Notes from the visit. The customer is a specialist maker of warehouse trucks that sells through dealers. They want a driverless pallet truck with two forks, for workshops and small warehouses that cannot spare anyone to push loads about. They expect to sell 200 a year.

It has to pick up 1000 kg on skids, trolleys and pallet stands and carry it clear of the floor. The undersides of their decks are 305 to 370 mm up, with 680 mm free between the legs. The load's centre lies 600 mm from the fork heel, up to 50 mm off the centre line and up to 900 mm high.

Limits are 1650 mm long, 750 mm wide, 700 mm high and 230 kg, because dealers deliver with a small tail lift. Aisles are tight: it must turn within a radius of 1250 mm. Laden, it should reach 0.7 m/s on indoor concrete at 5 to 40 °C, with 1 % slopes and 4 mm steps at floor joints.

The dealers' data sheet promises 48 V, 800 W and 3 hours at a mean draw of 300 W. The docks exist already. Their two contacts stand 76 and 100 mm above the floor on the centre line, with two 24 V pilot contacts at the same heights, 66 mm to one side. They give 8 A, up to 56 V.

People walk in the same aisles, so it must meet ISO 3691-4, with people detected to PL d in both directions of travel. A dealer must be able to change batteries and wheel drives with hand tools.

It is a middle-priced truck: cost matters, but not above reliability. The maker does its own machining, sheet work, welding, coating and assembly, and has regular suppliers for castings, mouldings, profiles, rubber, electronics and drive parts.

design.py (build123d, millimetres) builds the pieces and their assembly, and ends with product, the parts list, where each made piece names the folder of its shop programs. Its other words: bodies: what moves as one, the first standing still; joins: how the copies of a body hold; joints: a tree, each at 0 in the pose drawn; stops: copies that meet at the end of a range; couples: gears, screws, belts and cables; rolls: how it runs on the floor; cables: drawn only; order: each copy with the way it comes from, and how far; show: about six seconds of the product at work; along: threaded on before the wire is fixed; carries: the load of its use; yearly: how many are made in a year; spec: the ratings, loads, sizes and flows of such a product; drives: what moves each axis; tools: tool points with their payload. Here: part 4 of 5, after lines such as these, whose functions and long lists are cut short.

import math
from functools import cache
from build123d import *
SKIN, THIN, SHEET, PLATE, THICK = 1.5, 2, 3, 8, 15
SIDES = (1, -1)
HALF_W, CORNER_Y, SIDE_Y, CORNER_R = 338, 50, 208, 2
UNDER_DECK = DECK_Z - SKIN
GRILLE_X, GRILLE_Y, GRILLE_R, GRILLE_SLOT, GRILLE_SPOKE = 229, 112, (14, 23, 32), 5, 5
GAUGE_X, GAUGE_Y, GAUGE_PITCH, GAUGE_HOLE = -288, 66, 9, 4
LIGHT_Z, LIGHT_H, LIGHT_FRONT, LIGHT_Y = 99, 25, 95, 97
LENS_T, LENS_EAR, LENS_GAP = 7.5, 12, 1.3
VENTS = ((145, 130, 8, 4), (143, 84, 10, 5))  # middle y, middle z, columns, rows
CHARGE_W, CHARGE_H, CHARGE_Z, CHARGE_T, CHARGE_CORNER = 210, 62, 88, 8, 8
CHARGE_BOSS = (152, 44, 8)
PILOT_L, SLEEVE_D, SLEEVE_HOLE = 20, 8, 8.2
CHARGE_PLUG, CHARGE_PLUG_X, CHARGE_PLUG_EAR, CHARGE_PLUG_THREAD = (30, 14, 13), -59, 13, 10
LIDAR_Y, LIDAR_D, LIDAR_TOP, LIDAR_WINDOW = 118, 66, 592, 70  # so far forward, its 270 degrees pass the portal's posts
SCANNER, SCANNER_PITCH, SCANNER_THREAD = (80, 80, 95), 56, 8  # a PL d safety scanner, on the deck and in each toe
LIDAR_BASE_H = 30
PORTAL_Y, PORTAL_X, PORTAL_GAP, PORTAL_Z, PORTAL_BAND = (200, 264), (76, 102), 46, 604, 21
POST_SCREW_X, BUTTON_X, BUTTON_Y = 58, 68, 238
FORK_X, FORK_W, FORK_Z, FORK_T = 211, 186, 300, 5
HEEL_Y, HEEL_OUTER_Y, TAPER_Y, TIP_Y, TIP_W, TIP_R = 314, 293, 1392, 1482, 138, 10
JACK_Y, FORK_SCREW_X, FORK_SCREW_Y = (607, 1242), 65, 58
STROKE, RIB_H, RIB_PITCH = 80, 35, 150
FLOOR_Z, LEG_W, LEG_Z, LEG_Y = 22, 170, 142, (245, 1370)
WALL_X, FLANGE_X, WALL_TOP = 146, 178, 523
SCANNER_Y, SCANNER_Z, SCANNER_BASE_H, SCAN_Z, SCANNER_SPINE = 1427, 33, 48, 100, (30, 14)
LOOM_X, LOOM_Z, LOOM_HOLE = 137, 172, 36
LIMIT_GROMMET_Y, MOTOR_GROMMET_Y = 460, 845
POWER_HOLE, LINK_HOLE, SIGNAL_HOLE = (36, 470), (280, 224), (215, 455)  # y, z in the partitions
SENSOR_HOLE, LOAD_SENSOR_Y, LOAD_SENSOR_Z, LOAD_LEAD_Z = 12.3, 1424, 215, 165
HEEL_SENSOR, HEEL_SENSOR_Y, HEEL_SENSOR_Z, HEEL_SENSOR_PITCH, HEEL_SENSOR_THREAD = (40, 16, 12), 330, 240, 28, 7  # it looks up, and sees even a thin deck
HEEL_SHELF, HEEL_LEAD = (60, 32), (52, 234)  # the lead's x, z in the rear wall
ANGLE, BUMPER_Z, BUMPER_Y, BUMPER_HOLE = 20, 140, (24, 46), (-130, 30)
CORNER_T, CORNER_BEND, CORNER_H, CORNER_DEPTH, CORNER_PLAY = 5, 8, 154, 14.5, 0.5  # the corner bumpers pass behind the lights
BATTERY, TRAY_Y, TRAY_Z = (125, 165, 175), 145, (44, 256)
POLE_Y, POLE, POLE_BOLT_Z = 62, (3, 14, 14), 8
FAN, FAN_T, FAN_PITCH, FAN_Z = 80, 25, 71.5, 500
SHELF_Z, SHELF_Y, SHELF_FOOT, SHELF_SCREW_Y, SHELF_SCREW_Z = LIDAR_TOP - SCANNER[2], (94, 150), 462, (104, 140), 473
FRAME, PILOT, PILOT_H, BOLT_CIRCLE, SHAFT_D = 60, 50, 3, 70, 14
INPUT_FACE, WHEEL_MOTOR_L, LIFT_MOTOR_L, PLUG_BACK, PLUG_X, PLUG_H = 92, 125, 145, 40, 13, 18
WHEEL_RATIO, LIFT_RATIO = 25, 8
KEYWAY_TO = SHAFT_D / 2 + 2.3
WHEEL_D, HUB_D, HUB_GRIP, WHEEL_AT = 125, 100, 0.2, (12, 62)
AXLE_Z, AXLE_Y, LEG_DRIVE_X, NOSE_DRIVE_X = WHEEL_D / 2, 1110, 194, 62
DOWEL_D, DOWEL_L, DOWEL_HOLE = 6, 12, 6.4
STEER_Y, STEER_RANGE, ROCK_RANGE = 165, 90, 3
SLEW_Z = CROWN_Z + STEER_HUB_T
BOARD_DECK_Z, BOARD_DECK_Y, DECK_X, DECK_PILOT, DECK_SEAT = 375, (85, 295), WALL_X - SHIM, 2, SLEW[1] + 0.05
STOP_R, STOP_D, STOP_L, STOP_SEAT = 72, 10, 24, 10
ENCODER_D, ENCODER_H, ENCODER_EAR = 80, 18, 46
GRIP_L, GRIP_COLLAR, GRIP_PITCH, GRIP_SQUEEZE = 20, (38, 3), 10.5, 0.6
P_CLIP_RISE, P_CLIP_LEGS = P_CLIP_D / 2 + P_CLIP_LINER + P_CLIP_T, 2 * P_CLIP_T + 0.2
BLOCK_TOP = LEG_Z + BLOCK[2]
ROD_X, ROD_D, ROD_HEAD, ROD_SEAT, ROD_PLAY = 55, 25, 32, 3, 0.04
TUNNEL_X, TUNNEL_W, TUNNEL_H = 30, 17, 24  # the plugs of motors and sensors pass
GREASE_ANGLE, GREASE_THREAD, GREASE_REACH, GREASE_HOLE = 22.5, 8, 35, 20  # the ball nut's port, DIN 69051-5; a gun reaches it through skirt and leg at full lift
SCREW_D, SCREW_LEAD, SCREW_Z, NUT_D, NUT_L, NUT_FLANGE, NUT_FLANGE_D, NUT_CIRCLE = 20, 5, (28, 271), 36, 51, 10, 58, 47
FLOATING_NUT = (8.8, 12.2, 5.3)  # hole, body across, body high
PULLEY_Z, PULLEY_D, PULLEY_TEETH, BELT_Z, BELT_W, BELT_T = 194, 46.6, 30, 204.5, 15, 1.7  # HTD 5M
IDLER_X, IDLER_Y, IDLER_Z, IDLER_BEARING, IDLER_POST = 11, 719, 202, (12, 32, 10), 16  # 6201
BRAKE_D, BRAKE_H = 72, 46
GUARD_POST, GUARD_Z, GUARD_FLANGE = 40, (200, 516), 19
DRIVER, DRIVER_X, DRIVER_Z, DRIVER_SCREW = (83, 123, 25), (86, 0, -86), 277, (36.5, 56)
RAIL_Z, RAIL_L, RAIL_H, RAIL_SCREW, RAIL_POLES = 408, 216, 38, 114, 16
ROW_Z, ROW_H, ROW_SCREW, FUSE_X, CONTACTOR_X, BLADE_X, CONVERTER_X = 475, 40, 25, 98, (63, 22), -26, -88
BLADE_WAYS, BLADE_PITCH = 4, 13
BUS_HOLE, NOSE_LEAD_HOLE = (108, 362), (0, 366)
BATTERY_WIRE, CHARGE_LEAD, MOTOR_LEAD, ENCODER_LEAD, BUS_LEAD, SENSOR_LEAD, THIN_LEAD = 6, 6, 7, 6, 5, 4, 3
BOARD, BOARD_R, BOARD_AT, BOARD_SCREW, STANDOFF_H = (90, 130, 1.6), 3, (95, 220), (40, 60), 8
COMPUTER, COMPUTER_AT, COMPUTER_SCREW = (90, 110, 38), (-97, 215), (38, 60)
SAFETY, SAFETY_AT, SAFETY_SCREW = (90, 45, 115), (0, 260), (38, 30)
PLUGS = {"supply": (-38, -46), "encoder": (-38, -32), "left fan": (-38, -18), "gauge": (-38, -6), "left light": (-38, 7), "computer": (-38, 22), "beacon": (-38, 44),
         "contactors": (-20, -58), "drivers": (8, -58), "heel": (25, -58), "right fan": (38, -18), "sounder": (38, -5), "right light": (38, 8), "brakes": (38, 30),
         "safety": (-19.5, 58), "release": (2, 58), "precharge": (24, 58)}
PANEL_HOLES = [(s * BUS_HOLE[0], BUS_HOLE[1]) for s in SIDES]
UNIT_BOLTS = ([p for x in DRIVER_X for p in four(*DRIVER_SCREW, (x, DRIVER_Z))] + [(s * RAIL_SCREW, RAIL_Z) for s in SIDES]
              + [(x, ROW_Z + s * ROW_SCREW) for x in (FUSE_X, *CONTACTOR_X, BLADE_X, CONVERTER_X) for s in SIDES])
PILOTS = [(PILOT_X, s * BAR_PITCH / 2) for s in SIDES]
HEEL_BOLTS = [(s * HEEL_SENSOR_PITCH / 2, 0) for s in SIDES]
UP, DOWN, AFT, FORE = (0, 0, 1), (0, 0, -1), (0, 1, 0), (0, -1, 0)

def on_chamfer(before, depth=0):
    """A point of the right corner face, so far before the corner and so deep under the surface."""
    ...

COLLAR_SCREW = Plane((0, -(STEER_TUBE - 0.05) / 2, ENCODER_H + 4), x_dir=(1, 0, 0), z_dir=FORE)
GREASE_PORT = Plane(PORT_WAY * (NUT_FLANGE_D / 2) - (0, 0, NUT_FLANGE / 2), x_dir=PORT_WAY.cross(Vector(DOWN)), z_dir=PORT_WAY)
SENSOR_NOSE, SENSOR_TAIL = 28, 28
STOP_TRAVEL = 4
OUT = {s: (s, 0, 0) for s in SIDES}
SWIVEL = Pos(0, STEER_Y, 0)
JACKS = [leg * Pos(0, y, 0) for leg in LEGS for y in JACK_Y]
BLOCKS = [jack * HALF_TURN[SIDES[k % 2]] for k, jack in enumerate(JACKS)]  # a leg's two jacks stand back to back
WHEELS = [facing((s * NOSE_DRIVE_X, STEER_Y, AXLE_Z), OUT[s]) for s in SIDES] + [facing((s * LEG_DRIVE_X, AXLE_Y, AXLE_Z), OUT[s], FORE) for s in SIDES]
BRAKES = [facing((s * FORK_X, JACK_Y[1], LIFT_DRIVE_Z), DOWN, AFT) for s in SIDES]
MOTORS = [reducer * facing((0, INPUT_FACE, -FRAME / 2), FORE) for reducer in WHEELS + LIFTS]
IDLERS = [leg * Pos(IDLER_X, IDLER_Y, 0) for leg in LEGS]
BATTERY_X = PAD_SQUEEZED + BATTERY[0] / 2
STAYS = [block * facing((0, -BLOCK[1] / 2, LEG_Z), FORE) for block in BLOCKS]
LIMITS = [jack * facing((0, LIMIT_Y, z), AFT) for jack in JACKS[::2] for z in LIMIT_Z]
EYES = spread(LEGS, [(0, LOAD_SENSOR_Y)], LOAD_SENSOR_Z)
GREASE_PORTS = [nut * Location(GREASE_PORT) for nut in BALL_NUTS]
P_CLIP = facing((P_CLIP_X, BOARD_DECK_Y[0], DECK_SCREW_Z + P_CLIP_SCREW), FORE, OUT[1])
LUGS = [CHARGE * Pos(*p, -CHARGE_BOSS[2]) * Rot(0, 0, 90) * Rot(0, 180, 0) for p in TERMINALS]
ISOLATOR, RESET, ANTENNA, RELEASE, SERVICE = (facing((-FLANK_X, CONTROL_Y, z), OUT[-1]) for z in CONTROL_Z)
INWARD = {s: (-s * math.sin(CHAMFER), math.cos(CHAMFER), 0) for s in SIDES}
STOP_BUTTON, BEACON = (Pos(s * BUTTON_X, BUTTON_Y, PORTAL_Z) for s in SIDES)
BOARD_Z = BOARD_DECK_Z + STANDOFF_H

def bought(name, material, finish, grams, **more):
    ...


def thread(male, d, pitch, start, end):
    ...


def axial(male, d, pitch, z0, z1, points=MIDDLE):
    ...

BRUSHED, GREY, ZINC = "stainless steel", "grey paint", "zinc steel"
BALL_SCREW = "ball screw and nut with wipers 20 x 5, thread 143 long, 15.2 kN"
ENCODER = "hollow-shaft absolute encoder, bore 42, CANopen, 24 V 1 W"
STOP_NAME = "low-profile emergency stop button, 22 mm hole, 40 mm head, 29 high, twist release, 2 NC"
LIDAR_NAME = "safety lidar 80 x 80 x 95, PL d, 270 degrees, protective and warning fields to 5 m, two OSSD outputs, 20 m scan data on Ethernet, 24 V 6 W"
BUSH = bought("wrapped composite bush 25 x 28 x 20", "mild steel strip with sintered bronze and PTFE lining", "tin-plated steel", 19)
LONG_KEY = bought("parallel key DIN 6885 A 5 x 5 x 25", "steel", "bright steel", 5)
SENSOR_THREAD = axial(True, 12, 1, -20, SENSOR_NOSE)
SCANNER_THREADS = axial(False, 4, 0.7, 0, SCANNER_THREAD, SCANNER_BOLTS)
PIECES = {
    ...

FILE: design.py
    "Grease nipple": bought("straight cone-head grease nipple, M6 x 1", ZINC, ZINC, 3.1, threads=axial(True, 6, 1, -5.5, 0)),
    "Grease extension": bought(f"grease nipple extension M6 x 1, {GREASE_REACH} long", "steel", ZINC, 14,
                               threads=axial(True, 6, 1, 1 - GREASE_THREAD, 0) + axial(False, 6, 1, GREASE_REACH, GREASE_REACH + 1 - GREASE_THREAD)),
    "Deck dowel": bought("pull dowel ISO 8735, 8 m6 x 20, hardened", "steel", "ground steel", 7),
    "Fork nut": bought("floating self-clinching nut M6, floats 0.8", "steel", ZINC, 3, threads=axial(False, 6, 1, 0, FLOATING_NUT[2])),
    "Shaft key": LONG_KEY, "Pulley key": LONG_KEY, "Reducer key": LONG_KEY, "Brake key": LONG_KEY,
    "Cap key": bought("parallel key DIN 6885 A 5 x 5 x 16", "steel", "bright steel", 3),
    "Bracket dowel": {"bought": f"ISO2338 {DOWEL_D}x{DOWEL_L}"}, "Block dowel": {"bought": f"ISO2338 {DOWEL_D}x{DOWEL_L}"},
    "Steering stop": bought(f"slotted spring pin ISO 8752 {STOP_D} x {STOP_L}, heavy duty, 70.16 kN", "spring steel", "oiled spring steel", 8),
    "Rocker bush": bought("flanged composite bush 20 x 23 x 11.5, flange 30", BUSH["material"], BUSH["finish"], 12), "Upper bush": BUSH, "Lower bush": BUSH,
    "Rocker shim": bought("shim ring 20 x 28 x 1, steel, DIN 988", "steel strip, cold rolled", "steel", 2.4),
    "Steering encoder": bought(ENCODER, "aluminium", "black paint", 140), "Collar screw": {"bought": "ISO4026 M4x5"},
    "Steering encoder ring": bought(ENCODER, "aluminium", "aluminium", 45, threads=[thread(False, 4, 0.7, COLLAR_SCREW.origin, COLLAR_SCREW.offset(5).origin)]),
    "Ball screw": bought(BALL_SCREW, "bearing steel", "bright steel", 460, threads=axial(True, 15, 1, BLOCK_TOP, PULLEY_Z)),
    "Ball nut": bought(BALL_SCREW, "bearing steel", "grey steel", 338, threads=[thread(False, 6, 1, GREASE_PORT.origin, GREASE_PORT.offset(-GREASE_THREAD).origin)]),
    "Lock nut": bought("bearing lock nut KM2, M15 x 1", "steel", "black steel", 10, threads=axial(False, 15, 1, 0, 5)),
    "Tab washer": bought("tab washer MB2, DIN 5406", "steel", "black steel", 3),
    "Pulley": bought("timing pulley HTD 5M, 30 teeth, 15 mm belt, bore 14, keyway", "aluminium 6061", "aluminium", 95,
                     threads=[thread(False, 5, 0.8, (0, SHAFT_D / 2, 4), (0, 16.5, 4)), thread(False, 5, 0.8, (KEYWAY_TO, 0, 4), (16.5, 0, 4))]),
    "Pulley screw": {"bought": "ISO4026 M5x6"},
    "Belt": bought("timing belt round-tooth 5 mm, 15 wide, endless, 1425 long, 285 teeth", "rubber", "black rubber", 72, flexible=True),
    "Idler washer": bought("large washer ISO 7093 M5", "steel", ZINC, 1.4), "Tension washer": {"bought": "ISO7089 M6"},
    "Stay spacer": bought("aluminium round spacer M6 x 10, plain, outside 12", "aluminium", "plain aluminium", 2.2),
    "Limit sensor": bought("inductive proximity sensor M12, 4 mm, PNP, 24 V", "brass", "nickel", 25, threads=SENSOR_THREAD),
    "Photo sensor": bought("photoelectric sensor M12 with background suppression, set up to 200 mm, PNP, 24 V", "brass", "nickel", 25, threads=SENSOR_THREAD),

    "Heel sensor": bought("flat photoelectric sensor with background suppression, 4 to 200 mm, PNP, 24 V", "ABS", "black plastic", 15,
                          threads=axial(False, 3, 0.5, 0, -HEEL_SENSOR_THREAD, HEEL_BOLTS)),
    "Toe scanner": bought("safety laser scanner 80 x 80 x 95, PL d, protective and warning fields to 5 m, two OSSD outputs, 24 V 6 W", "aluminium", "yellow paint", 800,
                          threads=SCANNER_THREADS),
    "Safety controller": bought("safety controller with motion monitor (SS1, limited speed, direction), PL e, 20 inputs, 4 pulse-tested output pairs, 24 V 6 W, on its foot",
                                "PC", "yellow plastic", 350),
    **{name: bought("thin panel nut M12 x 1", "brass", "nickel", 4, threads=axial(False, 12, 1, 0, 4)) for name in ("Limit sensor nut", "Photo sensor nut", "Antenna nut")},
    "Panel nut": bought("panel ring nut M22 x 1.5", "pa6", "black plastic", 3, threads=axial(False, 22, 1.5, 0, 6)),
    "Battery": bought("LiFePO4 battery 12.8 V 30 Ah, 165 x 125 x 175, with BMS (protection, balancing, thermistor) for use in series, 40 A, 80 A peak, 30 A charge",
                      "LiFePO4 cells in an ABS case", "dark grey plastic", 3600),
    "Servo driver": bought("two-axis servo driver 48 V, 2 x 30 A peak, CANopen, quick stop, two-channel safe torque off, third encoder input, encoder outputs, 8 inputs",
                           "aluminium", "blue paint", 350),
    "Terminal rail": bought(f"barrier terminal strip with cover and bridges, {RAIL_POLES} poles, 45 A, 24 high", "pa6", "grey plastic", 280),
    "Main fuse": bought("bolt-down fuse 58 V 40 A in its holder", "pa6", "black plastic", 45),
    "Blade fuses": bought("blade fuses 58 V, 2 A, 2 A, 15 A and 7.5 A, in a four-way holder", "pa6", "black plastic", 65),
    "Contactor": bought("contactor 48 V 80 A with mirror contact, coil 24 V 4 W", "pa6", "black plastic", 190),
    "Converter": bought("DC-DC converter 48 V to 24 V, 150 W, cuts out under 44 V", "aluminium", "aluminium", 180),
    "Guard post": bought("hexagon standoff M5 x 40, male and female", "steel", ZINC, 17, threads=axial(True, 5, 0.8, -12, 0) + axial(False, 5, 0.8, GUARD_POST, GUARD_POST - 12)),
    "Standoff": bought("hexagon standoff M3 x 8, male and female", "brass", "brass", 2, threads=axial(True, 3, 0.5, -6, 0) + axial(False, 3, 0.5, STANDOFF_H, STANDOFF_H - 6)),
    "Computer": bought("fanless navigation computer with inertial sensor, wireless client and CAN, 24 V 15 W", "aluminium", "black paint", 520),
    "Lidar base": bought(LIDAR_NAME, "aluminium", "black paint", 520, threads=SCANNER_THREADS),
    "Lidar hood": bought(LIDAR_NAME, "PC", "#c0201e plastic", 260),
    "Fan": bought("axial fan 80 x 80 x 25 with closed corners, 24 V 2.4 W, 64 m3/h", "pbt, glass-filled", "black plastic", 74),
    "Isolator": bought("battery isolator switch 48 V 100 A", "pa6", "red plastic", 110, threads=axial(True, 22, 1.5, -SHEET, 12)),
    "Reset button": bought("push button 22 mm, 1 NO, 24 V", "pa6", "blue plastic", 25, threads=axial(True, 22, 1.5, -16, 0)),
    "Release switch": bought("panel key switch 22 mm, spring return, 2 NO, 24 V 3 A", "pa6", "black plastic", 60, threads=axial(True, 22, 1.5, -16, 0)),
    "Service socket": bought("keyed panel socket 22 mm with cap, 2 poles, 24 V 5 A", "pa6", "black plastic", 20, threads=axial(True, 22, 1.5, -16, 0)),
    "Charge plug": bought("latching plug and flanged socket, 4 poles, 60 V 13 A", "pa6", "white plastic", 8),
    "Antenna": bought("puck antenna 2.4 and 5 GHz, M12 stud", "ABS", "black plastic", 40, threads=axial(True, 12, 1, -18, 0)),
    "Light module": bought("green LED module 24 V 1.5 W", "PC", "white plastic", 10),
    "Battery gauge": bought("battery gauge with four LEDs, 24 V 0.3 W", "ABS", "black plastic", 5),
    "Sounder": bought("sounder 40 mm, 24 V 0.5 W", "ABS", "black plastic", 12),
    "Ring terminal": bought("ring terminal M5, 6 mm2", "copper", "tin-plated copper", 3),
    "Terminal sleeve": bought("brass spacer 8 x 5.3 x 7", "brass", "brass", 2),
    "Pilot pin": bought("contact stud M4 x 20 with a solder tip", "brass", "nickel", 3, threads=axial(True, 4, 0.7, -PILOT_L, 0)), "Pilot nut": {"bought": "ISO4032 M4"},
    "Stop button": bought(STOP_NAME, "pa6", "#8c1512 plastic", 14, threads=axial(True, 22, 1.5, -14, 0)),
    "Stop button head": bought(STOP_NAME, "pa6", "#e8221e plastic", 14), "Stop button contacts": bought(STOP_NAME, "pa6", "grey plastic", 28),
    "Beacon": bought("red LED beacon 22 mm, 24 V 1 W", "PC", "#e8221e plastic", 22, threads=axial(True, 22, 1.5, -16, 0)),
}


def nth(piece, unit=0, per=1):
    """Names of the copies of a piece in one unit, where each unit has so many."""
    return [f"{piece}-{unit * per + k + 1}" for k in range(per)]


def one(piece, unit=0):
    return nth(piece, unit)[0]


def some(unit, *pieces):
    """Copies in one unit; a piece that it has several of is given as (piece, count)."""
    return [name for p in pieces for name in (nth(p, unit) if isinstance(p, str) else nth(p[0], unit, p[1]))]


def pairs(how, first, others):
    return [[first, other, how] for other in others]


def point(place):
    return [round(v, 3) for v in place.position]


def way(place, direction=UP):
    return [round(v, 6) for v in (place * Pos(direction)).position - place.position]


def against(direction):
    return [-v for v in direction]


HANDS = ("right", "left")
WHEEL_NAMES = [f"{hand} {place} wheel" for place in ("nose", "leg") for hand in HANDS]
SPINDLES, HUBS, TYRES, SHAFTS = (nth(nose, 0, 2) + nth(leg, 0, 2) for nose, leg in (
    ("Spindle", "Load spindle"), ("Wheel hub", "Load hub"), ("Tyre", "Load tyre"), ("Drive shaft", "Load shaft")))
SPACERS = [[], [], nth("Bearing spacer", 0), nth("Bearing spacer", 1)]
WHEEL_HOSTS = ["rocker", "rocker", "chassis", "chassis"]
JACK_NAMES = [f"{hand} {place} screw" for hand in HANDS for place in ("front", "rear")]
FORK_PLATES = ["Right fork plate-1", "Left fork plate-1"]
SIDE_WALLS, SIDE_TOPS, PARTITIONS = ([f"{hand} {piece}-1" for hand in ("Right", "Left")] for piece in ("side wall", "side top", "partition"))
RAIL_NUTS = [nth("Rail nut", 0, 4)[k::2] for k in range(2)]

BODIES = {
    "chassis": ["Leg-1"],
    "steering fork": ["Crown-1", "Steering hub-1", "Steering stop-1", "Swivel inner ring-1", "Steering encoder ring-1", "Collar screw-1", "Hub grip-1",
                      *some(0, ("Steering leg", 2), ("Steering rib", 2), ("Rocker pin", 2), ("Rocker shim", 2), ("Pin screw", 6), ("Crown screw", 8))],
    "rocker": some(0, ("Rocker side", 2), ("Rocker end", 2), ("Rocker bush", 2), ("Rock stop", 2), ("Wheel reducer", 2), ("Wheel motor", 2), ("Motor screw", 8),
                   ("Spindle", 2), ("Spindle screw", 8), ("Wheel bearing inner ring", 4), ("Circlip", 2)),
    **{name: [HUBS[k], TYRES[k], SHAFTS[k], *SPACERS[k],
              *some(k, ("Wheel bearing outer ring", 2), "Cap shim", "Drive cap", ("Cap screw", 4), "Shaft key", "Cap key", "Wheel reducer output")]
       for k, name in enumerate(WHEEL_NAMES)},
    **{f"{name} rotor": some(k, "Wheel motor rotor", "Wheel reducer input") for k, name in enumerate(WHEEL_NAMES)},
    **{f"{hand} fork": [FORK_PLATES[k], *some(k, "Inner skirt", "Outer skirt", "Fork nose", ("Fork rib", 3), ("Fork screw", 8), ("Lift bar", 2), ("Fork nut", 8), ("Rod screw", 4),
                                              ("Guide rod", 4), ("Yoke screw", 4), ("Nut yoke", 2), ("Nut screw", 12), ("Ball nut", 2), ("Grease extension", 2), ("Grease nipple", 2),
                                              ("Skirt plug", 2))] for k, hand in enumerate(HANDS)},
    **{name: some(k, "Ball screw", "Jack bearing inner ring", "Tab washer", "Lock nut", "Pulley key", "Pulley", ("Pulley screw", 2))
       + (some(k // 2, "Brake key", "Jack brake hub") if k % 2 else some(k // 2, "Reducer key", "Lift reducer output"))
       for k, name in enumerate(JACK_NAMES)},
    **{f"{hand} lift rotor": some(k, "Lift motor rotor", "Lift reducer input") for k, hand in enumerate(HANDS)},
    **{f"{hand} idler": nth("Idler outer ring", k, 2) for k, hand in enumerate(HANDS)},
    "stop button": ["Stop button head-1"],
}


def hinge(name, on, place, axis=None, **more):
    return {"name": name, "type": "hinge", "on": on, "moves": name, "at": point(place), "axis": axis or way(place), **more}


JOINTS = [
    {**hinge("steering", "chassis", SWIVEL * Pos(0, 0, SLEW_Z), range=[-STEER_RANGE, STEER_RANGE]), "moves": "steering fork"},
    hinge("rocker", "steering fork", SWIVEL * Pos(0, 0, AXLE_Z), list(AFT), range=[-ROCK_RANGE, ROCK_RANGE]),
    *[hinge(name, host, place * Pos(0, 0, sum(WHEEL_AT) / 2), [1, 0, 0]) for name, host, place in zip(WHEEL_NAMES, WHEEL_HOSTS, WHEELS)],
    *[hinge(f"{name} rotor", host, place) for name, host, place in zip(WHEEL_NAMES, WHEEL_HOSTS, MOTORS)],
    *[{"name": f"{hand} lift", "type": "slide", "on": "chassis", "moves": f"{hand} fork", "at": point(jack * Pos(ROD_X, 0, BLOCK_TOP)), "axis": list(UP), "range": [0, STROKE]}
      for hand, jack in zip(HANDS, JACKS[::2])],
    *[hinge(name, "chassis", jack * Pos(0, 0, BLOCK_TOP)) for name, jack in zip(JACK_NAMES, JACKS)],
    *[hinge(f"{hand} lift rotor", "chassis", place) for hand, place in zip(HANDS, MOTORS[4:])],
    *[hinge(f"{hand} idler", "chassis", place * Pos(0, 0, IDLER_Z)) for hand, place in zip(HANDS, IDLERS)],
    {"name": "stop button", "type": "slide", "on": "chassis", "moves": "stop button", "at": point(STOP_BUTTON), "axis": list(DOWN), "range": [0, STOP_TRAVEL],
     "holds_by": ["Stop button head-1", "Stop button-1"]},
]
STOPS = [
    *[{"joint": "steering", "at": s * STEER_RANGE, "between": ["Steering stop-1", one("Steering stop", k + 1)]} for k, s in enumerate(SIDES)],
    *[{"joint": "rocker", "at": s * ROCK_RANGE, "between": ["Rock stop-1", "Steering leg-1"]} for s in SIDES],
    *[{"joint": f"{hand} lift", "at": 0, "between": [one("Guide rod", 4 * k), one("Jack block", 2 * k)]} for k, hand in enumerate(HANDS)],
    *[{"joint": f"{hand} lift", "at": STROKE, "between": [one("Nut yoke", 2 * k), one("Leg", k)]} for k, hand in enumerate(HANDS)],
]
COUPLES = [{"follows": f"{name} rotor", "drive": name, "ratio": WHEEL_RATIO * SIDES[k % 2], "between": some(k, "Wheel reducer input", "Wheel reducer output"), "unit": True}
           for k, name in enumerate(WHEEL_NAMES)]
for k, hand in enumerate(HANDS):
    first, second = JACK_NAMES[2 * k:2 * k + 2]
    COUPLES += [
        {"follows": first, "drive": f"{hand} lift", "ratio": -360 / SCREW_LEAD, "between": some(2 * k, "Ball screw", "Ball nut"), "unit": True},
        {"follows": second, "drive": first, "between": [one("Pulley", 2 * k + 1), one("Pulley", 2 * k)], "belt": one("Belt", k)},
        {"follows": f"{hand} idler", "drive": second, "between": [one("Idler outer ring", 2 * k), one("Pulley", 2 * k + 1)], "belt": one("Belt", k), "crossed": True},
        {"follows": f"{hand} lift rotor", "drive": first, "ratio": -LIFT_RATIO, "between": some(k, "Lift reducer input", "Lift reducer output"), "unit": True},
    ]

# Wheels: 0.64 N m x 25 x 0.9. Lifts: 1.27 N m x 8 x 0.9 on a 5 mm lead at 0.87; the drivers limit each peak.
DRIVES = ([{"joint": name, "by": some(k, "Wheel motor", "Wheel motor rotor"), "rated": 14, "peak": 32, "speed": 720, "brake": True} for k, name in enumerate(WHEEL_NAMES)]
          + [{"joint": f"{hand} lift", "by": some(k, "Lift motor", "Lift motor rotor"), "rated": 9900, "peak": 13000, "speed": 31, "brake": True} for k, hand in enumerate(HANDS)])

# Welds: MIG fillets on the steel frames, TIG on the stainless covers and fork shells.
# The steering ribs are bevelled at the welding bench and welded through to the crown, under a 4 mm fillet
# Dowels, set screws and all screws of wheels, steering and jacks go in with thread locker, which is not listed as glue
JOINS = [*pairs("weld", "Nose cover-1", nth("Portal post", 0, 2)), *pairs("weld", "Portal top-1", nth("Portal post", 0, 2)),
         *pairs("weld", "Crown-1", nth("Steering leg", 0, 2)), *pairs("press", "Bumper-1", nth("Charge nut", 0, 4)), ["Bumper-1", "Bumper grommet-1", "snap"],
         *pairs("weld", "Cross beam-1", ["Rear wall-1", "Tow eye-1", *nth("Leg", 0, 2)]),
         ["Rear wall-1", "Heel shelf-1", "weld"], ["Rear wall-1", "Heel grommet-1", "snap"],
         *pairs("press", "Rear wall-1", nth("Wall nut", 0, 6)), *pairs("press", "Lidar shelf-1", nth("Shelf nut", 0, 4)), *pairs("press", "Steering deck-1", ["Steering stop-2", "Steering stop-3"]),
         ["Crown-1", "Steering stop-1", "press"], *pairs("snap", "Electronics plate-1", [*nth("Plate grommet", 0, 2), "Nose lead grommet-1"]),
         *pairs("press", "Steering deck-1", nth("Deck dowel", 0, 4)), ["Steering hub-1", "Hub grip-1", "press"],
         *pairs("snap", "Rear wall-1", nth("Loom grommet", 0, 2)), *pairs("snap", "Nose cover-1", nth("Deck grommet", 0, 2)),
         ["Left side top-1", "Battery gauge-1", "glue"], ["Right side wall-1", "Sounder-1", "glue"]]
for k in range(2):
    JOINS += pairs("weld", one("Leg", k), [*some(k, "Heel plate", "End plate", "Leg box"), "Rear wall-1"]) + [[*some(k, "End plate", "Leg toe"), "weld"]]
    JOINS += [[*some(k, "Heel plate", "Leg box"), "weld"]] + pairs("press", one("End plate", k), nth("Mount nut", k, 2))
    JOINS += pairs("snap", one("Leg", k), some(k, "Leg grommet", "Motor grommet")) + pairs("snap", PARTITIONS[k], nth("Wall grommet", k, 3)) + [[*some(k, "End plate", "End grommet"), "snap"]]
    JOINS += pairs("weld", one("Steering rib", k), [one("Steering leg", k), "Crown-1"])
    JOINS += pairs("press", one("Leg", k), some(k, ("Pad nut", 8), ("Limit nut", 2), ("Tension nut", 2), ("Belly nut", 8), ("Corner nut", 3)))
    JOINS += pairs("press", PARTITIONS[k], some(k, "Nose nut", ("Saddle nut", 2), ("Deck dowel", 2))) + pairs("snap", one("Inner skirt", k), nth("Skirt plug", k, 2))
    JOINS += pairs("press", one("Plate rail", k), RAIL_NUTS[k]) + pairs("press", one("Fan bracket", k), nth("Fan nut", k, 4)) + [[*some(k, "Post cover", "Post nut"), "press"]]
    JOINS += pairs("weld", PARTITIONS[k], [*some(k, "Leg", "Heel plate", "Plate rail", ("Battery tray", 2)), "Rear wall-1", "Bumper-1"])
    JOINS += pairs("weld", one("Wheel top", k), some(k, "Wheel plate", ("Wheel gusset", 2))) + pairs("weld", one("Wheel plate", k), nth("Wheel gusset", k, 2))
    JOINS += pairs("weld", one("Rocker side", k), nth("Rocker end", 0, 2)) + [[*some(k, "Rocker end", "Rocker bush"), "press"]]
    JOINS += pairs("weld", FORK_PLATES[k], some(k, "Inner skirt", "Outer skirt", "Fork nose")) + pairs("weld", one("Fork nose", k), some(k, "Inner skirt", "Outer skirt"))
    JOINS += [join for rib in nth("Fork rib", k, 3) for join in pairs("weld", rib, [FORK_PLATES[k], *some(k, "Inner skirt", "Outer skirt")])]
    JOINS += pairs("weld", SIDE_WALLS[k], [SIDE_TOPS[k], one("Seam strip", k)]) + pairs("glue", one("Light lens", k), [SIDE_WALLS[k], one("Light module", k)])
    JOINS += pairs("press", one("Wheel top", k), nth("Bracket dowel", k, 2))
    JOINS += [[one("Ball screw", 2 * k), one("Reducer key", k), "press"], [one("Ball screw", 2 * k + 1), one("Brake key", k), "press"]]
for k in range(4):
    JOINS += pairs("press", HUBS[k], [TYRES[k], *nth("Wheel bearing outer ring", k, 2)]) + pairs("press", SHAFTS[k], some(k, "Shaft key", "Cap key"))
    JOINS += pairs("press", one("Jack block", k), some(k, ("Upper bush", 2), ("Lower bush", 2), ("Block dowel", 2))) + pairs("press", one("Lift bar", k), nth("Fork nut", k, 4))
    JOINS += [[*some(k, "Ball screw", "Pulley key"), "press"], [*some(k, "Battery tray", "Tray nut"), "press"]]
    JOINS += [[host, pad, "glue"] for host, pad in zip((PARTITIONS[k // 2], one("Battery strap", k)), nth("Battery pad", k, 2))]


# ---- Order of assembly
def put(names, direction=None, travel=40):
    names = [names] if isinstance(names, str) else names
    return {"put": names, **({"from": list(direction), "travel": travel} if direction else {})}


def led(names, *path):
    return {"put": [names] if isinstance(names, str) else names, "path": [list(move) for move in path]}


def group(name, *steps):
    return {"group": name, "steps": list(steps)}


def gear_motor_steps(job, k, motor):
    back = against(way(MOTORS[motor]))
    return [put(some(k, f"{job} reducer", f"{job} reducer output", f"{job} reducer input")), put(some(k, f"{job} motor", f"{job} motor rotor"), back, 50),
            put(nth("Motor screw", motor, 4), back, 160)]


def wheel_groups(k):
    out, key = way(WHEELS[k]), way(WHEELS[k], (1, 0, 0))
    first, second = (put(some(j, "Wheel bearing inner ring", "Wheel bearing outer ring"), out, 80) for j in (2 * k, 2 * k + 1))
    return [group(f"gear motor {k + 1}", *gear_motor_steps("Wheel", k, k)),
            group(f"wheel {k + 1}", put(HUBS[k]), put(TYRES[k], out, 80), first, *[put(spacer, out, 80) for spacer in SPACERS[k]], second),
            group(f"drive shaft {k + 1}", put(SHAFTS[k]), put(some(k, "Shaft key", "Cap key"), key, 10))]


def wheel_steps(k):
    out = way(WHEELS[k])
    return [put(SPINDLES[k], out), put(nth("Spindle screw", k, 4), out, 80), put(f"@wheel {k + 1}", out, 80), put(one("Circlip", k), out, 20),
            put(f"@drive shaft {k + 1}", out, 150), put(one("Cap shim", k), out), put(one("Drive cap", k), out), put(nth("Cap screw", k, 4), out)]


def jack_steps(k):
    bearing = some(k, "Jack bearing inner ring", "Jack bearing outer ring")
    return [group(f"jack block {k + 1}", put(one("Jack block", k)), put(nth("Upper bush", k, 2), UP), put(some(k, ("Lower bush", 2), ("Block dowel", 2)), DOWN),
                  put(bearing, UP), put(one("Bearing cap", k), UP), put(nth("Retainer screw", k, 4), UP)),
            group(f"jack screw {k + 1}", put(some(k, "Ball screw", "Ball nut")), *[put(name, way(GREASE_PORTS[k])) for name in some(k, "Grease extension", "Grease nipple")],
                  put(one("Nut yoke", k), UP, 240), put(nth("Nut screw", k, 6), DOWN)),
            put(f"@jack block {k + 1}", UP), put(nth("Block screw", k, 4), DOWN, 140), put(f"@jack screw {k + 1}", DOWN, 260), put(one("Tab washer", k), UP, 100),
            put(one("Lock nut", k), UP, 100), put(one("Pulley key", k), OUT[1], 20),
            group(f"lift bar {k + 1}", put(one("Lift bar", k)), put(nth("Fork nut", k, 4), DOWN, 10))]


def stay_steps(unit, k):
    """A lift drive or a brake goes onto its screw, and is tied to the block."""
    spacers = [put(name, way(BLOCKS[k], OUT[s])) for name, s in zip(nth("Stay spacer", k, 2), SIDES)]
    return [put(unit, UP, 140), *spacers, put(nth("Stay screw", k, 2), way(STAYS[k]))]


def sensor_steps(kind, k, ahead, reach=40):
    behind, (front_nut, back_nut) = against(ahead), nth(f"{kind} sensor nut", k, 2)
    return [put(one(f"{kind} sensor", k), ahead), put(front_nut, ahead), put(back_nut, behind, reach)]


def frame_groups(k):
    """The clinch nuts are pressed in before the frame is welded."""
    out, pad_nuts = OUT[SIDES[k]], nth("Pad nut", k, 8)
    return [group(f"leg {k + 1}", put(one("Leg", k)), put(pad_nuts[:4], OUT[-1], 10), put(pad_nuts[4:], OUT[1], 10), put(some(k, ("Limit nut", 2), ("Belly nut", 8)), UP, 10),
                  put(nth("Tension nut", k, 2), DOWN, 10), put(nth("Corner nut", k, 3), against(out), 10), put(one("Leg box", k), DOWN, 130)),
            group(f"end plate {k + 1}", put(one("End plate", k)), put(nth("Mount nut", k, 2), FORE, 10)),
            group(f"partition {k + 1}", put(PARTITIONS[k]), put(one("Nose nut", k), AFT, 10), put(nth("Saddle nut", k, 2), out, 10)),
            group(f"rail {k + 1}", put(one("Plate rail", k)), put(RAIL_NUTS[k], AFT, 10)),
            *[group(f"tray {j + 1}", put(one("Battery tray", j)), put(one("Tray nut", j), against(out), 10)) for j in (2 * k, 2 * k + 1)]]


def battery_steps(k):
    out, (side_pad, top_pad) = OUT[SIDES[k // 2]], nth("Battery pad", k, 2)
    return [put(side_pad, out, 150), put(one("Battery", k), out, 160), group(f"strap {k + 1}", put(one("Battery strap", k)), put(top_pad, DOWN)),
            put(f"@strap {k + 1}", out, 160), put(one("Strap screw", k), out)]


def leg_steps(k):
    inward = OUT[-SIDES[k]]
    idler = zip(nth("Idler inner ring", k, 2), nth("Idler outer ring", k, 2))
    return [
        *wheel_groups(k + 2),
        group(f"leg drive {k + 1}", put(one("Wheel top", k)), put(one("Wheel plate", k), DOWN), put(nth("Wheel gusset", k, 2), DOWN), put(nth("Bracket dowel", k, 2), UP),
              put(f"@gear motor {k + 3}", inward, 80), *wheel_steps(k + 2)),
        put(some(k, "Leg grommet", "Motor grommet"), UP), put(one("End grommet", k), FORE), put(one("Loom grommet", k), AFT),
        put(f"@leg drive {k + 1}", DOWN, 140), put(nth("Bracket screw", k, 4), UP), *jack_steps(2 * k), *jack_steps(2 * k + 1),
        group(f"belt drive {k + 1}", put(one("Belt", k)), put(nth("Pulley", k, 2), UP)), put(f"@belt drive {k + 1}", UP, 100),
        put(nth("Pulley screw", k, 4)[::2], AFT, 20), put(nth("Pulley screw", k, 4)[1::2], OUT[1], 20),
        group(f"idler {k + 1}", put(one("Idler foot", k)), put(one("Idler post", k), UP), put(one("Idler bolt", k), DOWN), *[put(list(rings), UP) for rings in idler],
              put(one("Idler washer", k), UP), put(one("Idler screw", k), UP)),
        put(f"@idler {k + 1}", OUT[1], 60), put(nth("Tension washer", k, 2), UP, 90), put(nth("Tension screw", k, 2), UP, 90), put(some(k, "Reducer key", "Brake key"), OUT[1], 20),
        group(f"lift drive {k + 1}", *gear_motor_steps("Lift", k, k + 4), put(one("Motor bracket", 2 * k), DOWN), put(nth("Reducer screw", k, 4), DOWN, 100)),
        group(f"brake {k + 1}", put(some(k, "Jack brake", "Jack brake hub")), put(one("Motor bracket", 2 * k + 1), DOWN), put(nth("Brake screw", k, 4), DOWN, 100)),
        group(f"limits {k + 1}", put(one("Limit bracket", k)), *sensor_steps("Limit", 2 * k, AFT), *sensor_steps("Limit", 2 * k + 1, AFT)),
        *stay_steps(f"@lift drive {k + 1}", 2 * k), *stay_steps(f"@brake {k + 1}", 2 * k + 1),
        put(f"@limits {k + 1}", DOWN, 130), put(nth("Limit screw", k, 2), DOWN, 130),
        put(nth("Guide rod", k, 4), UP, 240), put(nth("Yoke screw", k, 4), DOWN), *[put(f"@lift bar {2 * k + j}", UP) for j in (1, 2)], put(nth("Rod screw", k, 4), UP),
        put(some(k, "Front jack cover", "Rear jack cover"), DOWN, 130), put(nth("Belly screw", k, 8), DOWN, 130), *sensor_steps("Photo", k, UP, 200),
        group(f"toe scanner {k + 1}", put(one("Scanner mount", k)), put(one("Toe scanner", k), UP), put(nth("Scanner screw", k, 4), DOWN)),
        put(f"@toe scanner {k + 1}", DOWN, 120), put(nth("Mount screw", k, 2), AFT, 100),
        *[step for j, s in enumerate(SIDES) for step in (put(nth("Guide pad", 2 * k + j, 2), OUT[s], 20), put(nth("Pad screw", 2 * k + j, 4), OUT[s], 20))],
    ]


def side_cover_group(k):
    inward = Vector(INWARD[SIDES[k]]) - Vector(OUT[SIDES[k]])
    extra = put("Battery gauge-1", DOWN) if k else put("Sounder-1", OUT[-1])
    return group(f"side cover {k + 1}", put(SIDE_WALLS[k]), put(SIDE_TOPS[k], UP), put(one("Seam strip", k), AFT), put(one("Light lens", k), inward.normalized()),
                 put(one("Light module", k), INWARD[SIDES[k]], 20), extra)


# Each weldment is coated before anything is screwed to it. The cables are laid and tied before the covers and shells over them go on; the
# charge lead is drawn out through the nose and plugged to its block, which goes on last. These have no steps of their own
ORDER = [
    put("Rear wall-1"), *[put(nth("Wall nut", k, 2), inside, 10) for k, inside in enumerate((FORE, OUT[-1], OUT[1]))], *frame_groups(0), *frame_groups(1),
    *[put(f"@leg {k}", AFT, 100) for k in (1, 2)], put(nth("Heel plate", 0, 2), FORE), *[put(f"@end plate {k}", AFT) for k in (1, 2)], put(nth("Leg toe", 0, 2), AFT),
    put("Cross beam-1", DOWN, 130), put("Tow eye-1", UP, 80), put("Heel shelf-1", AFT), group("bumper", put("Bumper-1"), put(nth("Charge nut", 0, 4), AFT, 10)),
    *[put(f"@partition {k}", FORE, 320) for k in (1, 2)], put("@bumper", FORE, 60), *[put(f"@rail {k}", FORE, 80) for k in (1, 2)],
    *[put(f"@tray {k + 1}", OUT[SIDES[k // 2]], 200) for k in range(4)],
    *leg_steps(0), *leg_steps(1), *wheel_groups(0), *wheel_groups(1),
    group("rocker", put("Rocker end-1"), put(nth("Rocker side", 0, 2), FORE), put("Rocker end-2", FORE), put("Rocker bush-1", AFT), put("Rocker bush-2", FORE),
          *[led(f"@gear motor {k + 1}", (-s * (PILOT_H + 0.5), 0, 0), (0, 0, 260)) for k, s in enumerate(SIDES)], *wheel_steps(0), *wheel_steps(1)),
    group("steering fork", put("Crown-1"), put(nth("Steering leg", 0, 2), DOWN), put(nth("Steering rib", 0, 2), DOWN), put("Steering stop-1", UP), put("Steering hub-1", UP)),
    group("steering", put("Steering deck-1"), put(["Steering stop-2", "Steering stop-3"], DOWN), put(["Swivel outer ring-1", "Swivel inner ring-1"], DOWN),
          put(nth("Swivel screw", 0, 8), DOWN), put("@steering fork", DOWN, 80), put(nth("Crown screw", 0, 8), DOWN, 320), put("@rocker", DOWN, 280),
          put(nth("Rocker shim", 0, 2), DOWN, 60),
          *[step for k, s in enumerate(SIDES) for step in (put(some(k, "Rocker pin", "Rock stop"), (0, s, 0)), put(nth("Pin screw", k, 3), (0, s, 0)))],
          put(["Steering encoder-1", "Steering encoder ring-1"], UP), put(nth("Encoder screw", 0, 2), UP), put("Collar screw-1", FORE),
          put("Hub grip-1", UP), put(["Lead clip-1", "Lead clip liner-1"], FORE), put("Clip washer-1", FORE), put("Clip screw-1", FORE)),
    *[step for k, s in enumerate(SIDES) for step in (put(one("Cable saddle", k), OUT[-s], 60), put(nth("Saddle screw", k, 2), OUT[-s], 60))],
    put("Isolator-1", OUT[1], 60), put("Panel nut-1", OUT[-1]), put(["Reset button-1", "Antenna-1", "Release switch-1", "Service socket-1"], OUT[-1], 60),
    put(["Panel nut-2", "Antenna nut-1", "Panel nut-5", "Panel nut-6"], OUT[1], 60), put("Bumper grommet-1", UP),
    put("@steering", UP, 560), put(nth("Deck shim", 0, 2), UP), *[put(names, OUT[s]) for k, s in enumerate(SIDES) for names in (nth("Deck dowel", k, 2), nth("Deck screw", k, 3))],
    put("Heel grommet-1", AFT), put("Heel sensor-1", DOWN, 30), put(nth("Heel screw", 0, 2), UP),
    *[put(nth("Wall grommet", k, 3), OUT[s], 20) for k, s in enumerate(SIDES)],
    put(nth("Standoff", 0, 4), UP), put("Control board-1", UP), put(nth("Board screw", 0, 4), UP), put("Computer-1", UP), put(nth("Computer screw", 0, 4), UP),
    put("Safety controller-1", UP, 160), put(nth("Controller screw", 0, 4), UP, 160),
    group("electronics", put("Electronics plate-1"), put([*nth("Plate grommet", 0, 2), "Nose lead grommet-1"], FORE),
          put(some(0, ("Servo driver", 3), "Terminal rail", "Main fuse", "Blade fuses", ("Contactor", 2), "Converter"), FORE), put(nth("Unit screw", 0, len(UNIT_BOLTS)), FORE)),
    put("@electronics", FORE, 80), put(nth("Guard post", 0, 4), FORE, 70), put("Nose guard-1", FORE), put(nth("Plate screw", 0, 4), FORE),
    group("lidar", put("Lidar shelf-1"), *[put(nth("Shelf nut", k, 2), OUT[-s], 10) for k, s in enumerate(SIDES)],
          put(["Lidar base-1", "Lidar hood-1"], UP), put(nth("Lidar screw", 0, 4), DOWN)), put("@lidar", UP, 80),
    *[step for k, s in enumerate(SIDES) for step in (
        group(f"fan bracket {k + 1}", put(one("Fan bracket", k)), put(nth("Fan nut", k, 4), DOWN, 10)),
        put(f"@fan bracket {k + 1}", OUT[s]), put(nth("Shelf screw", k, 2), OUT[s]), put(one("Fan", k), UP), put(nth("Fan screw", k, 4), UP),
        *battery_steps(2 * k), *battery_steps(2 * k + 1), put(one("Corner bumper", k), OUT[s], 180), put(nth("Corner screw", k, 3), OUT[s]))],
    *[step for k in range(2) for step in (
        group(f"fork shell {k + 1}", put(FORK_PLATES[k]), put(nth("Fork rib", k, 3), DOWN), put(some(k, "Inner skirt", "Outer skirt"), DOWN), put(one("Fork nose", k), DOWN)),
        led(f"@fork shell {k + 1}", (0, 0, 60), (0, 8, 0), (0, 0, 240)), put(nth("Fork screw", k, 8), UP), put(nth("Skirt plug", k, 2), OUT[-SIDES[k]], 20),
        side_cover_group(k), put(f"@side cover {k + 1}", OUT[SIDES[k]], 200), put(nth("Cover screw", k + 2, 2), OUT[SIDES[k]]))],
    group("charging block", put("Charge plate-1"), put(some(0, ("Contact bar", 2), ("Pilot pin", 2)), FORE), put(some(0, ("Terminal sleeve", 2), ("Pilot nut", 2)), AFT),
          put(nth("Ring terminal", 0, 2), AFT), put(nth("Bar screw", 0, 4), AFT), put("Charge plug-1", AFT), put(nth("Plug screw", 0, 2), AFT)),
    *[group(f"post cover {k + 1}", put(one("Post cover", k)), put(one("Post nut", k), AFT, 10)) for k in range(2)],
    group("portal", put("Portal top-1"), put(nth("Portal post", 0, 2), DOWN)),
    group("nose cover", put("Nose cover-1"), put("@portal", UP), put(nth("Deck grommet", 0, 2), DOWN),
          put(["Stop button-1", "Stop button head-1"], UP), put("Beacon-1", UP),
          led("Panel nut-3", (0, 0, -14), (-60, 0, 0)), led("Stop button contacts-1", (0, 0, -4), (-60, 0, 0)), led("Panel nut-4", (0, 0, -28), (60, 0, 0)),
          *[put(f"@post cover {k + 1}", OUT[-s], 30) for k, s in enumerate(SIDES)], put(nth("Portal screw", 0, 2), FORE),
          put("Canopy-1", FORE, 80), put(nth("Canopy screw", 0, 2), UP)),
    led("@nose cover", (0, 0, 95), (0, -340, 0)), put(nth("Cover screw", 0, 2), FORE), put(nth("Cover screw", 1, 2), AFT),
    put("@charging block", FORE), put(nth("Charge screw", 0, 4), FORE),
]

# ---- Cables
BEND = 3.5  # radius, in diameters
RED, BLACK, ORANGE, GREEN, PALE, VIOLET, YELLOW = (f"{colour} plastic" for colour in ("red", "black", "orange", "green", "grey", "purple", "yellow"))
POLARITY = {1: RED, -1: BLACK}
WIRE_Y, LEAD_Y, RISER_Y, OVER_PLATE, PLUG_TOP = 36, 31, 66, 522, BOARD_Z + BOARD[2] + 7
DRIVER_TOP, DRIVER_FOOT, RAIL_TOP, RAIL_FOOT = (z + s * high / 2 for z, high in ((DRIVER_Z, DRIVER[1]), (RAIL_Z, RAIL_H)) for s in SIDES)
ROW_TOP, ROW_FOOT = (ROW_Z + s * ROW_H / 2 for s in SIDES)
SOCKET_X, SOCKET_Z = COMPUTER_AT[0] + COMPUTER[0] / 2, BOARD_DECK_Z + 20
SAFETY_SIDE, SAFETY_FACE = SAFETY[0] / 2, SAFETY_AT[1] - SAFETY[1] / 2


def cable(d, finish, *corners, hand=1):
    """Straight runs with round bends. A corner is (x, y, z) on the chassis, or names its body last, or two where its bend flexes; hand = -1 mirrors the run."""
    points = [Vector(hand * c[0], c[1], c[2]) for c in corners]
    hosts = [c[3:] or ("chassis",) for c in corners]
    ways = [(b - a).normalized() for a, b in zip(points, points[1:])]
    through = [(hosts[0][0], points[0], ways[0])]
    for host, corner, before, after in zip(hosts[1:], points[1:], ways, ways[1:]):
        reach = BEND * d * math.tan(math.radians(before.get_angle(after)) / 2)
        through += [(host[0], corner - before * reach, before), (host[-1], corner + after * reach, after)]
    through.append((hosts[-1][0], points[-1], ways[-1]))
    return {"d": d, "finish": finish, "through": [[host, [round(v, 2) for v in p], [round(v, 4) for v in w]] for host, p, w in through]}


def from_plug(name, z, aside=0):
    """Up from a plug of the control board, to a corner at z."""
    x, y = BOARD_AT[0] + PLUGS[name][0] + aside, BOARD_AT[1] + PLUGS[name][1]
    return (x, y, PLUG_TOP), (x, y, z)


def motor_plug(k, s):
    return point(MOTORS[k] * Pos(s * PLUG_X, (FRAME + PLUG_H) / 2, PLUG_BACK - (WHEEL_MOTOR_L if k < 4 else LIFT_MOTOR_L)))


def battery_cables(s):
    x, (low, high), flag = WALL_X + SHEET + BATTERY_X, (z + BATTERY[2] + POLE_BOLT_Z for z in TRAY_Z), POLE[0] / 2
    fore, aft, outside, inside = TRAY_Y - POLE_Y, TRAY_Y + POLE_Y, x + 74, x - 38
    drop = RAIL_L / 2 + BEND * BATTERY_WIRE + 0.5
    end = [(FUSE_X + 13, *POWER_HOLE)] if s > 0 else [(drop, *POWER_HOLE), (drop, WIRE_Y, RAIL_Z), (RAIL_L / 2, WIRE_Y, RAIL_Z)]
    stud = point(ISOLATOR * Pos(-10 * s, 0, -42))
    link = [(inside, *LINK_HOLE), (-x, *LINK_HOLE), (-x, *stud[1:])] if s > 0 else [(-inside, stud[1], low), (-inside, *stud[1:])]
    return [cable(BATTERY_WIRE, BLACK, (x + flag, fore, low), (outside, fore, low), (outside, aft, high), (x + flag, aft, high), hand=s),
            cable(BATTERY_WIRE, BLACK, (s * (x - flag), aft, low), (s * inside, aft, low), *link, stud),
            cable(BATTERY_WIRE, POLARITY[s], (x - flag, fore, high), (inside, fore, high), (inside, *POWER_HOLE), *end, hand=s)]


def plate_cables():
    drop = lambda d, finish, x, top, foot: cable(d, finish, (x, WIRE_Y, top), (x, WIRE_Y, foot))
    over = lambda x, z: [(x, RISER_Y, z), (x, RISER_Y, OVER_PLATE), (x, WIRE_Y, OVER_PLATE), (x, WIRE_Y, ROW_TOP)]
    (x, z), (main, charge) = BUS_HOLE, CONTACTOR_X
    to_drivers = lambda k, top: [(x + 6 * k, 72, top), (x + 6 * k, 72, z), (x + 6 * k, LEAD_Y, z), (x + 6 * k, LEAD_Y, DRIVER_TOP)]
    runs = [drop(BATTERY_WIRE, RED, at, ROW_FOOT, RAIL_TOP) for at in (FUSE_X, *[at + s * 10 for at in CONTACTOR_X for s in SIDES])]
    runs += [drop(SENSOR_LEAD, RED, BLADE_X + (k - BLADE_WAYS + 0.5) * BLADE_PITCH / 2, ROW_FOOT, RAIL_TOP) for k in range(2 * BLADE_WAYS)]
    runs += [drop(SENSOR_LEAD, PALE, charge, ROW_FOOT, RAIL_TOP)]
    runs += [drop(SENSOR_LEAD, POLARITY[s], CONVERTER_X + s * 12, ROW_FOOT, RAIL_TOP) for s in SIDES]
    runs += [drop(BATTERY_WIRE, POLARITY[s], at + s * apart, RAIL_FOOT, DRIVER_TOP) for at, apart in zip(DRIVER_X, (7, 12, 7)) for s in SIDES]
    return runs + [
        cable(SENSOR_LEAD, RED, *from_plug("supply", 412), *over(CONVERTER_X + 20, 412)),
        cable(SENSOR_LEAD, PALE, *from_plug("contactors", 418, 4), *over(main + 7, 418)),
        cable(THIN_LEAD, PALE, *from_plug("contactors", 418, -4), *over(charge, 418)),
        cable(SENSOR_LEAD, RED, *from_plug("precharge", 466), (x - 3, RISER_Y, 466), (x - 3, RISER_Y, z + 6), (x - 3, LEAD_Y, z + 6), (x - 3, LEAD_Y, RAIL_FOOT)),
        cable(BUS_LEAD, VIOLET, *from_plug("drivers", 420), *to_drivers(0, 420)),
        cable(BUS_LEAD, YELLOW, (14, SAFETY_FACE, 430), (14, 205, 430), *to_drivers(-1, 430)),
        cable(BUS_LEAD, PALE, *from_plug("brakes", 436), (x + 6, 228, 436), *to_drivers(1, 436)),
        *[cable(BUS_LEAD, finish, (24, y, DRIVER_TOP), (24, y, z), (62, y, z), (62, y, DRIVER_TOP), hand=s)
          for s in SIDES for y, finish in ((28, VIOLET), (34, YELLOW), (40, PALE))]]

def charge_cables():
    """Short leads on the block end in its socket. The charge lead hangs in a loop behind the bumper, and follows the block out by 100."""
    inner, outer, back = CHARGE_PLUG_X + CHARGE_PLUG[0] / 2, CHARGE_PLUG_X - CHARGE_PLUG[0] / 2, CHARGE_BOSS[2] + CHARGE_PLUG[2] / 2
    (x, z), riser = PANEL_HOLES[1], (BUMPER_HOLE[0] - 5, BUMPER_HOLE[1])
    runs = [cable(CHARGE_LEAD, BLACK, (outer, back, CHARGE_Z), (outer - 21, back, CHARGE_Z), (outer - 21, back, 34), (*riser, 34), (*riser, 170),
                  (-120, 78, 190), (x, 78, z), (x, LEAD_Y, z), (x, LEAD_Y, RAIL_FOOT))]
    for s, lug, pin in zip(SIDES, LUGS, PILOTS):
        start, lane = point(lug * Pos(0, 17, 3.5)), CHARGE_Z + 3 * s
        runs.append(cable(SENSOR_LEAD, POLARITY[s], start, (8, *start[1:]), (-18, start[1], lane), (inner, start[1], lane)))
        runs.append(cable(THIN_LEAD, PALE, (pin[0], PILOT_L - CHARGE_T + 1.5, CHARGE_Z + pin[1]), (46, back + 3, lane), (inner, back + 3, lane)))
    return runs


def in_bundle(middle, offset):
    """From each corner of a bundle's middle line to that of a lead in it, which starts so far aside."""
    points = [Vector(p) for p in middle]
    ways = [(b - a).normalized() for a, b in zip(points, points[1:])]
    offsets = [Vector(offset)]
    for before, after in zip(ways, ways[1:] + ways[-1:]):
        offsets.append(offsets[-1] - before * (offsets[-1].dot(before + after) / before.dot(before + after)))
    return offsets


def nose_cables(s):
    """The hub grips them, so no twist reaches the motors' plugs. It is taken by a free arch of 300, from there to the clip on the deck's edge.
    They go on through the plate to the middle driver's top, above all that the swivel sweeps."""
    clip, arch_x, arch_z, driver_y, tight = point(P_CLIP * Pos(0, 0, P_CLIP_RISE))[1:], -90, 476, LEAD_Y + 3, MOTOR_LEAD + 0.2
    middle = [(0, STEER_Y, 302), (0, STEER_Y, arch_z), (arch_x, clip[0], arch_z), (arch_x, *clip), (0, *clip), (0, driver_y, NOSE_LEAD_HOLE[1] - 8), (0, driver_y, DRIVER_TOP)]
    runs = []
    for k, d, finish in ((1, MOTOR_LEAD, ORANGE), (-1, ENCODER_LEAD, GREEN)):
        (x, y, z), offsets = motor_plug(0, k), in_bundle(middle, (s / 2, k / 2, 0))
        hub, arch, *rest = (tuple(Vector(p) + v * (GRIP_PITCH if n < 3 else tight)) for n, (p, v) in enumerate(zip(middle, offsets)))
        runs.append(cable(d, finish, (s * x, y, z, "rocker"), (s * x, y, hub[2], "rocker"), (*hub, "steering fork"), (*arch, "steering fork", "chassis"), *rest))
    return runs


def leg_cables(s):
    """Two stacks along the partition and through the rear wall; on the leg they pass the jacks in their tunnels, and swing out round the idler."""
    def run(d, finish, pin, lane, z, *onward):
        x = DRIVER_X[0] + pin
        return cable(d, finish, (x, LEAD_Y, DRIVER_FOOT), (x, LEAD_Y, z), (x, 70, z), (lane, 135, z), *onward, hand=s)

    def to_rear_jack(k):
        z, low = LOOM_Z + 6 * k, LEG_Z + 3.5 + 6 * k
        return z, [(thin, 385, z), (outer, near, z), (outer, near + 75, low), (outer, JACK_Y[0] + 42, low), (outer + swing, IDLER_Y - 38, low),
                   (outer + swing, JACK_Y[1] - 90, low), (outer, JACK_Y[1] - 50, low), (outer, JACK_Y[1] + 58, low)]

    thick, thin, inner, outer, swing = LOOM_X + 3, LOOM_X - 4, FORK_X - TUNNEL_X, FORK_X + TUNNEL_X, 14
    near, middle = LIMIT_GROMMET_Y, MOTOR_GROMMET_Y
    runs = []
    for k, d, finish in ((1, MOTOR_LEAD, ORANGE), (-1, ENCODER_LEAD, GREEN)):
        z, low, arch, plug = LOOM_Z - 7 - 3.5 * k, LEG_Z + 7.3 - 3.5 * k, LEG_Z + 34 - 4 * k, motor_plug(2, -k)
        runs.append(run(d, finish, 22 + 4 * k, thick, z, (thick, 330, z), (inner, 380, low), (inner, JACK_Y[0] + 42, low), (inner - swing, IDLER_Y - 38, low),
                        (inner - swing, IDLER_Y + 36, low), (FORK_X, middle - 45, arch), (FORK_X, middle - 4 * k, arch), (FORK_X, middle - 4 * k, plug[2]),
                        (plug[0], plug[1] - 30, plug[2]), plug))
        z, plug = LOOM_Z + 7 + 3.5 * k, motor_plug(4, -k)
        runs.append(run(d, finish, 6 - 4 * k, thick, z, (thick, 332, z), (plug[0], plug[1] - 25, plug[2]), plug))
    for k, limit in enumerate(LIMITS[:2]):
        z, y, tail = LOOM_Z - 12 + 6 * k, near - 3 + 6 * k, point(limit * Pos(0, 0, -SENSOR_TAIL))
        runs.append(run(SENSOR_LEAD, PALE, -8 - 6 * k, thin, z, (thin, 385, z), (FORK_X, near - 30, z), (FORK_X, y, z), (FORK_X, y, tail[2]), tail))
    (z, lane), spine, end = to_rear_jack(0), SCANNER_Y - (SCANNER[1] - SCANNER_SPINE[1]) / 2, LEG_Y[1] - 22
    runs.append(cable(BUS_LEAD, YELLOW, (28, SAFETY_FACE, 440), (28, 200, 440), (50, 59, 440), (50, 59, z), (thin, 145, z), *lane, (FORK_X, end, LOAD_LEAD_Z),
                      (FORK_X, spine, LOAD_LEAD_Z), (FORK_X, spine, SCANNER_Z + SCANNER[2]), hand=s))
    (z, lane), tail = to_rear_jack(1), point(EYES[0] * Pos(0, 0, -SENSOR_TAIL))
    runs.append(run(SENSOR_LEAD, PALE, -20, thin, z, *lane, (FORK_X, end, LOAD_LEAD_Z + 6), (*tail[:2], LOAD_LEAD_Z + 6), tail))
    (z, lane), socket = to_rear_jack(2), point(BRAKES[0] * Pos(0, BRAKE_D / 2 + 12, -BRAKE_H / 2))
    return runs + [run(BUS_LEAD, GREEN, -26, thin, z, *lane[:-1], (outer, 1320, lane[-1][2]), (FORK_X, 1320, socket[2]), socket)]


def bay_cables(s):
    """Through the partition to fan and light, and to the sounder on the right or the gauge on the left."""
    hand, (y, z), light = HANDS[s < 0], SIGNAL_HOLE, on_chamfer(40, LENS_T + 2.6)

    def run(name, lane, *onward):
        foot, bend = from_plug(name, z - 35)
        return cable(THIN_LEAD, PALE, foot, bend, (foot[0] - 4, lane, z), *[(s * p[0], *p[1:]) for p in onward])

    fan_x, fan_z, over, rim = GRILLE_X - 25, FAN_Z + FAN_T / 2, FLOOR_Z + CORNER_H + 16, (HALF_W - SKIN - 2, VENTS[0][0])
    last = (run("sounder", y, (303, y, z), (303, y, over), (*rim, over), (*rim, VENTS[0][1] + 20)) if s > 0
            else run("gauge", y, (-GAUGE_X, y, z), (-GAUGE_X, GAUGE_Y, z), (-GAUGE_X, GAUGE_Y, UNDER_DECK - 8.1)))
    return [run(f"{hand} fan", y - 5, (fan_x, y - 5, z), (fan_x, y - 5, fan_z), (fan_x, GRILLE_Y + FAN / 2, fan_z)),
            run(f"{hand} light", y + 5, (light[0], y + 5, z), (light[0], y + 5, over), (*light, over), (*light, LIGHT_Z + 9)), last]


def deck_cables():
    """The leads of stop button and beacon lie in loops, so that the nose cover lifts far enough to unplug them."""
    encoder, lidar_y, lidar_z, (y, z) = (27, STEER_Y + 18), LIDAR_Y + SCANNER[1] / 2, SHELF_Z + LIDAR_BASE_H / 2, SIGNAL_HOLE
    antenna, reset, release = (point(place * Pos(0, 0, -depth)) for place, depth in ((ANTENNA, 18), (RESET, 35), (RELEASE, 45)))
    link = [point(place * Pos(0, v, -depth)) for place, v, depth in ((RELEASE, -7, 45), (RELEASE, -7, 60), (SERVICE, 0, 60), (SERVICE, 0, 25))]
    heel = HEEL_SENSOR_Y, HEEL_LEAD[1]
    safety = from_plug("safety", 425)

    def loop(d, finish, start, s, z, end):
        return cable(d, finish, *start, (s * 120, *start[-1][1:]), (s * 120, 190, z), (s * BUTTON_X, 190, z), (s * BUTTON_X, BUTTON_Y, z), (s * BUTTON_X, BUTTON_Y, end))

    return [
        cable(SENSOR_LEAD, VIOLET, *from_plug("encoder", 414), (*encoder, 414), (*encoder, BOARD_DECK_Z + ENCODER_H)),
        cable(BUS_LEAD, VIOLET, *from_plug("computer", 415), (35, 216, 415), (-20, 216, SOCKET_Z), (SOCKET_X, 216, SOCKET_Z)),
        cable(BUS_LEAD, GREEN, (-22, lidar_y, lidar_z), (-22, 196, lidar_z), (-22, 196, SOCKET_Z + 5), (SOCKET_X, 196, SOCKET_Z + 5)),
        cable(BUS_LEAD, YELLOW, (22, lidar_y, lidar_z), (22, 200, lidar_z), (22, 200, 468), (22, SAFETY_FACE, 468)),
        cable(BUS_LEAD, YELLOW, *safety, (SAFETY_SIDE, *safety[1][1:])),
        cable(THIN_LEAD, BLACK, (SOCKET_X, 204, SOCKET_Z), (-39, 204, SOCKET_Z), (-39, 204, z + 5), (-75, y, z + 5), (-180, y, z + 5), (-180, *antenna[1:]), antenna),
        loop(BUS_LEAD, YELLOW, [(SAFETY_SIDE, 274, 480)], 1, 495, PORTAL_Z - 47), loop(THIN_LEAD, PALE, from_plug("beacon", 505), -1, 505, PORTAL_Z - 28),
        cable(THIN_LEAD, YELLOW, (-SAFETY_SIDE, 245, z - 12), (-65, 245, z - 12), (-85, y, z - 12), (-115, y, z - 5), (-195, y, z - 5), (-195, reset[1], z - 5),
              (-195, *reset[1:]), reset),
        cable(SENSOR_LEAD, RED, *from_plug("release", 412), (75, 293, 412), (-85, 293, 430), (-120, y + 5.5, z - 5.5), (-170, y + 5.5, z - 5.5), (-170, release[1], z - 5.5),
              (-170, *release[1:]), release),
        cable(THIN_LEAD, RED, *link),
        cable(THIN_LEAD, PALE, *from_plug("heel", 422), (86, 301.5, 422), (HEEL_LEAD[0], 292, HEEL_LEAD[1]), (HEEL_LEAD[0], *heel), (HEEL_SENSOR[0] / 2, *heel))]


CABLES = plate_cables() + charge_cables() + deck_cables() + [run for s in SIDES for runs in (battery_cables, nose_cables, leg_cables, bay_cables) for run in runs(s)]


def both_lifts(height):
    return {f"{hand} lift": height for hand in HANDS}


product = {
    "name": "Driverless pallet truck, 1 t",
    "yearly": 200,
    "pieces": PIECES,
    "bodies": BODIES,
    "joins": JOINS,
    "joints": JOINTS,
    "stops": STOPS,
    "couples": COUPLES,
    "drives": DRIVES,
    "tools": [{"on": plate, "at": [s * FORK_X, HEEL_Y + 600, FORK_Z], "payload_kg": 500} for plate, s in zip(FORK_PLATES, SIDES)],
    "carries": [{"on": FORK_PLATES, "newtons": 9810}],
    "rolls": {"along": list(AFT), "wheels": [list(pair) for pair in zip(WHEEL_NAMES, TYRES)]},
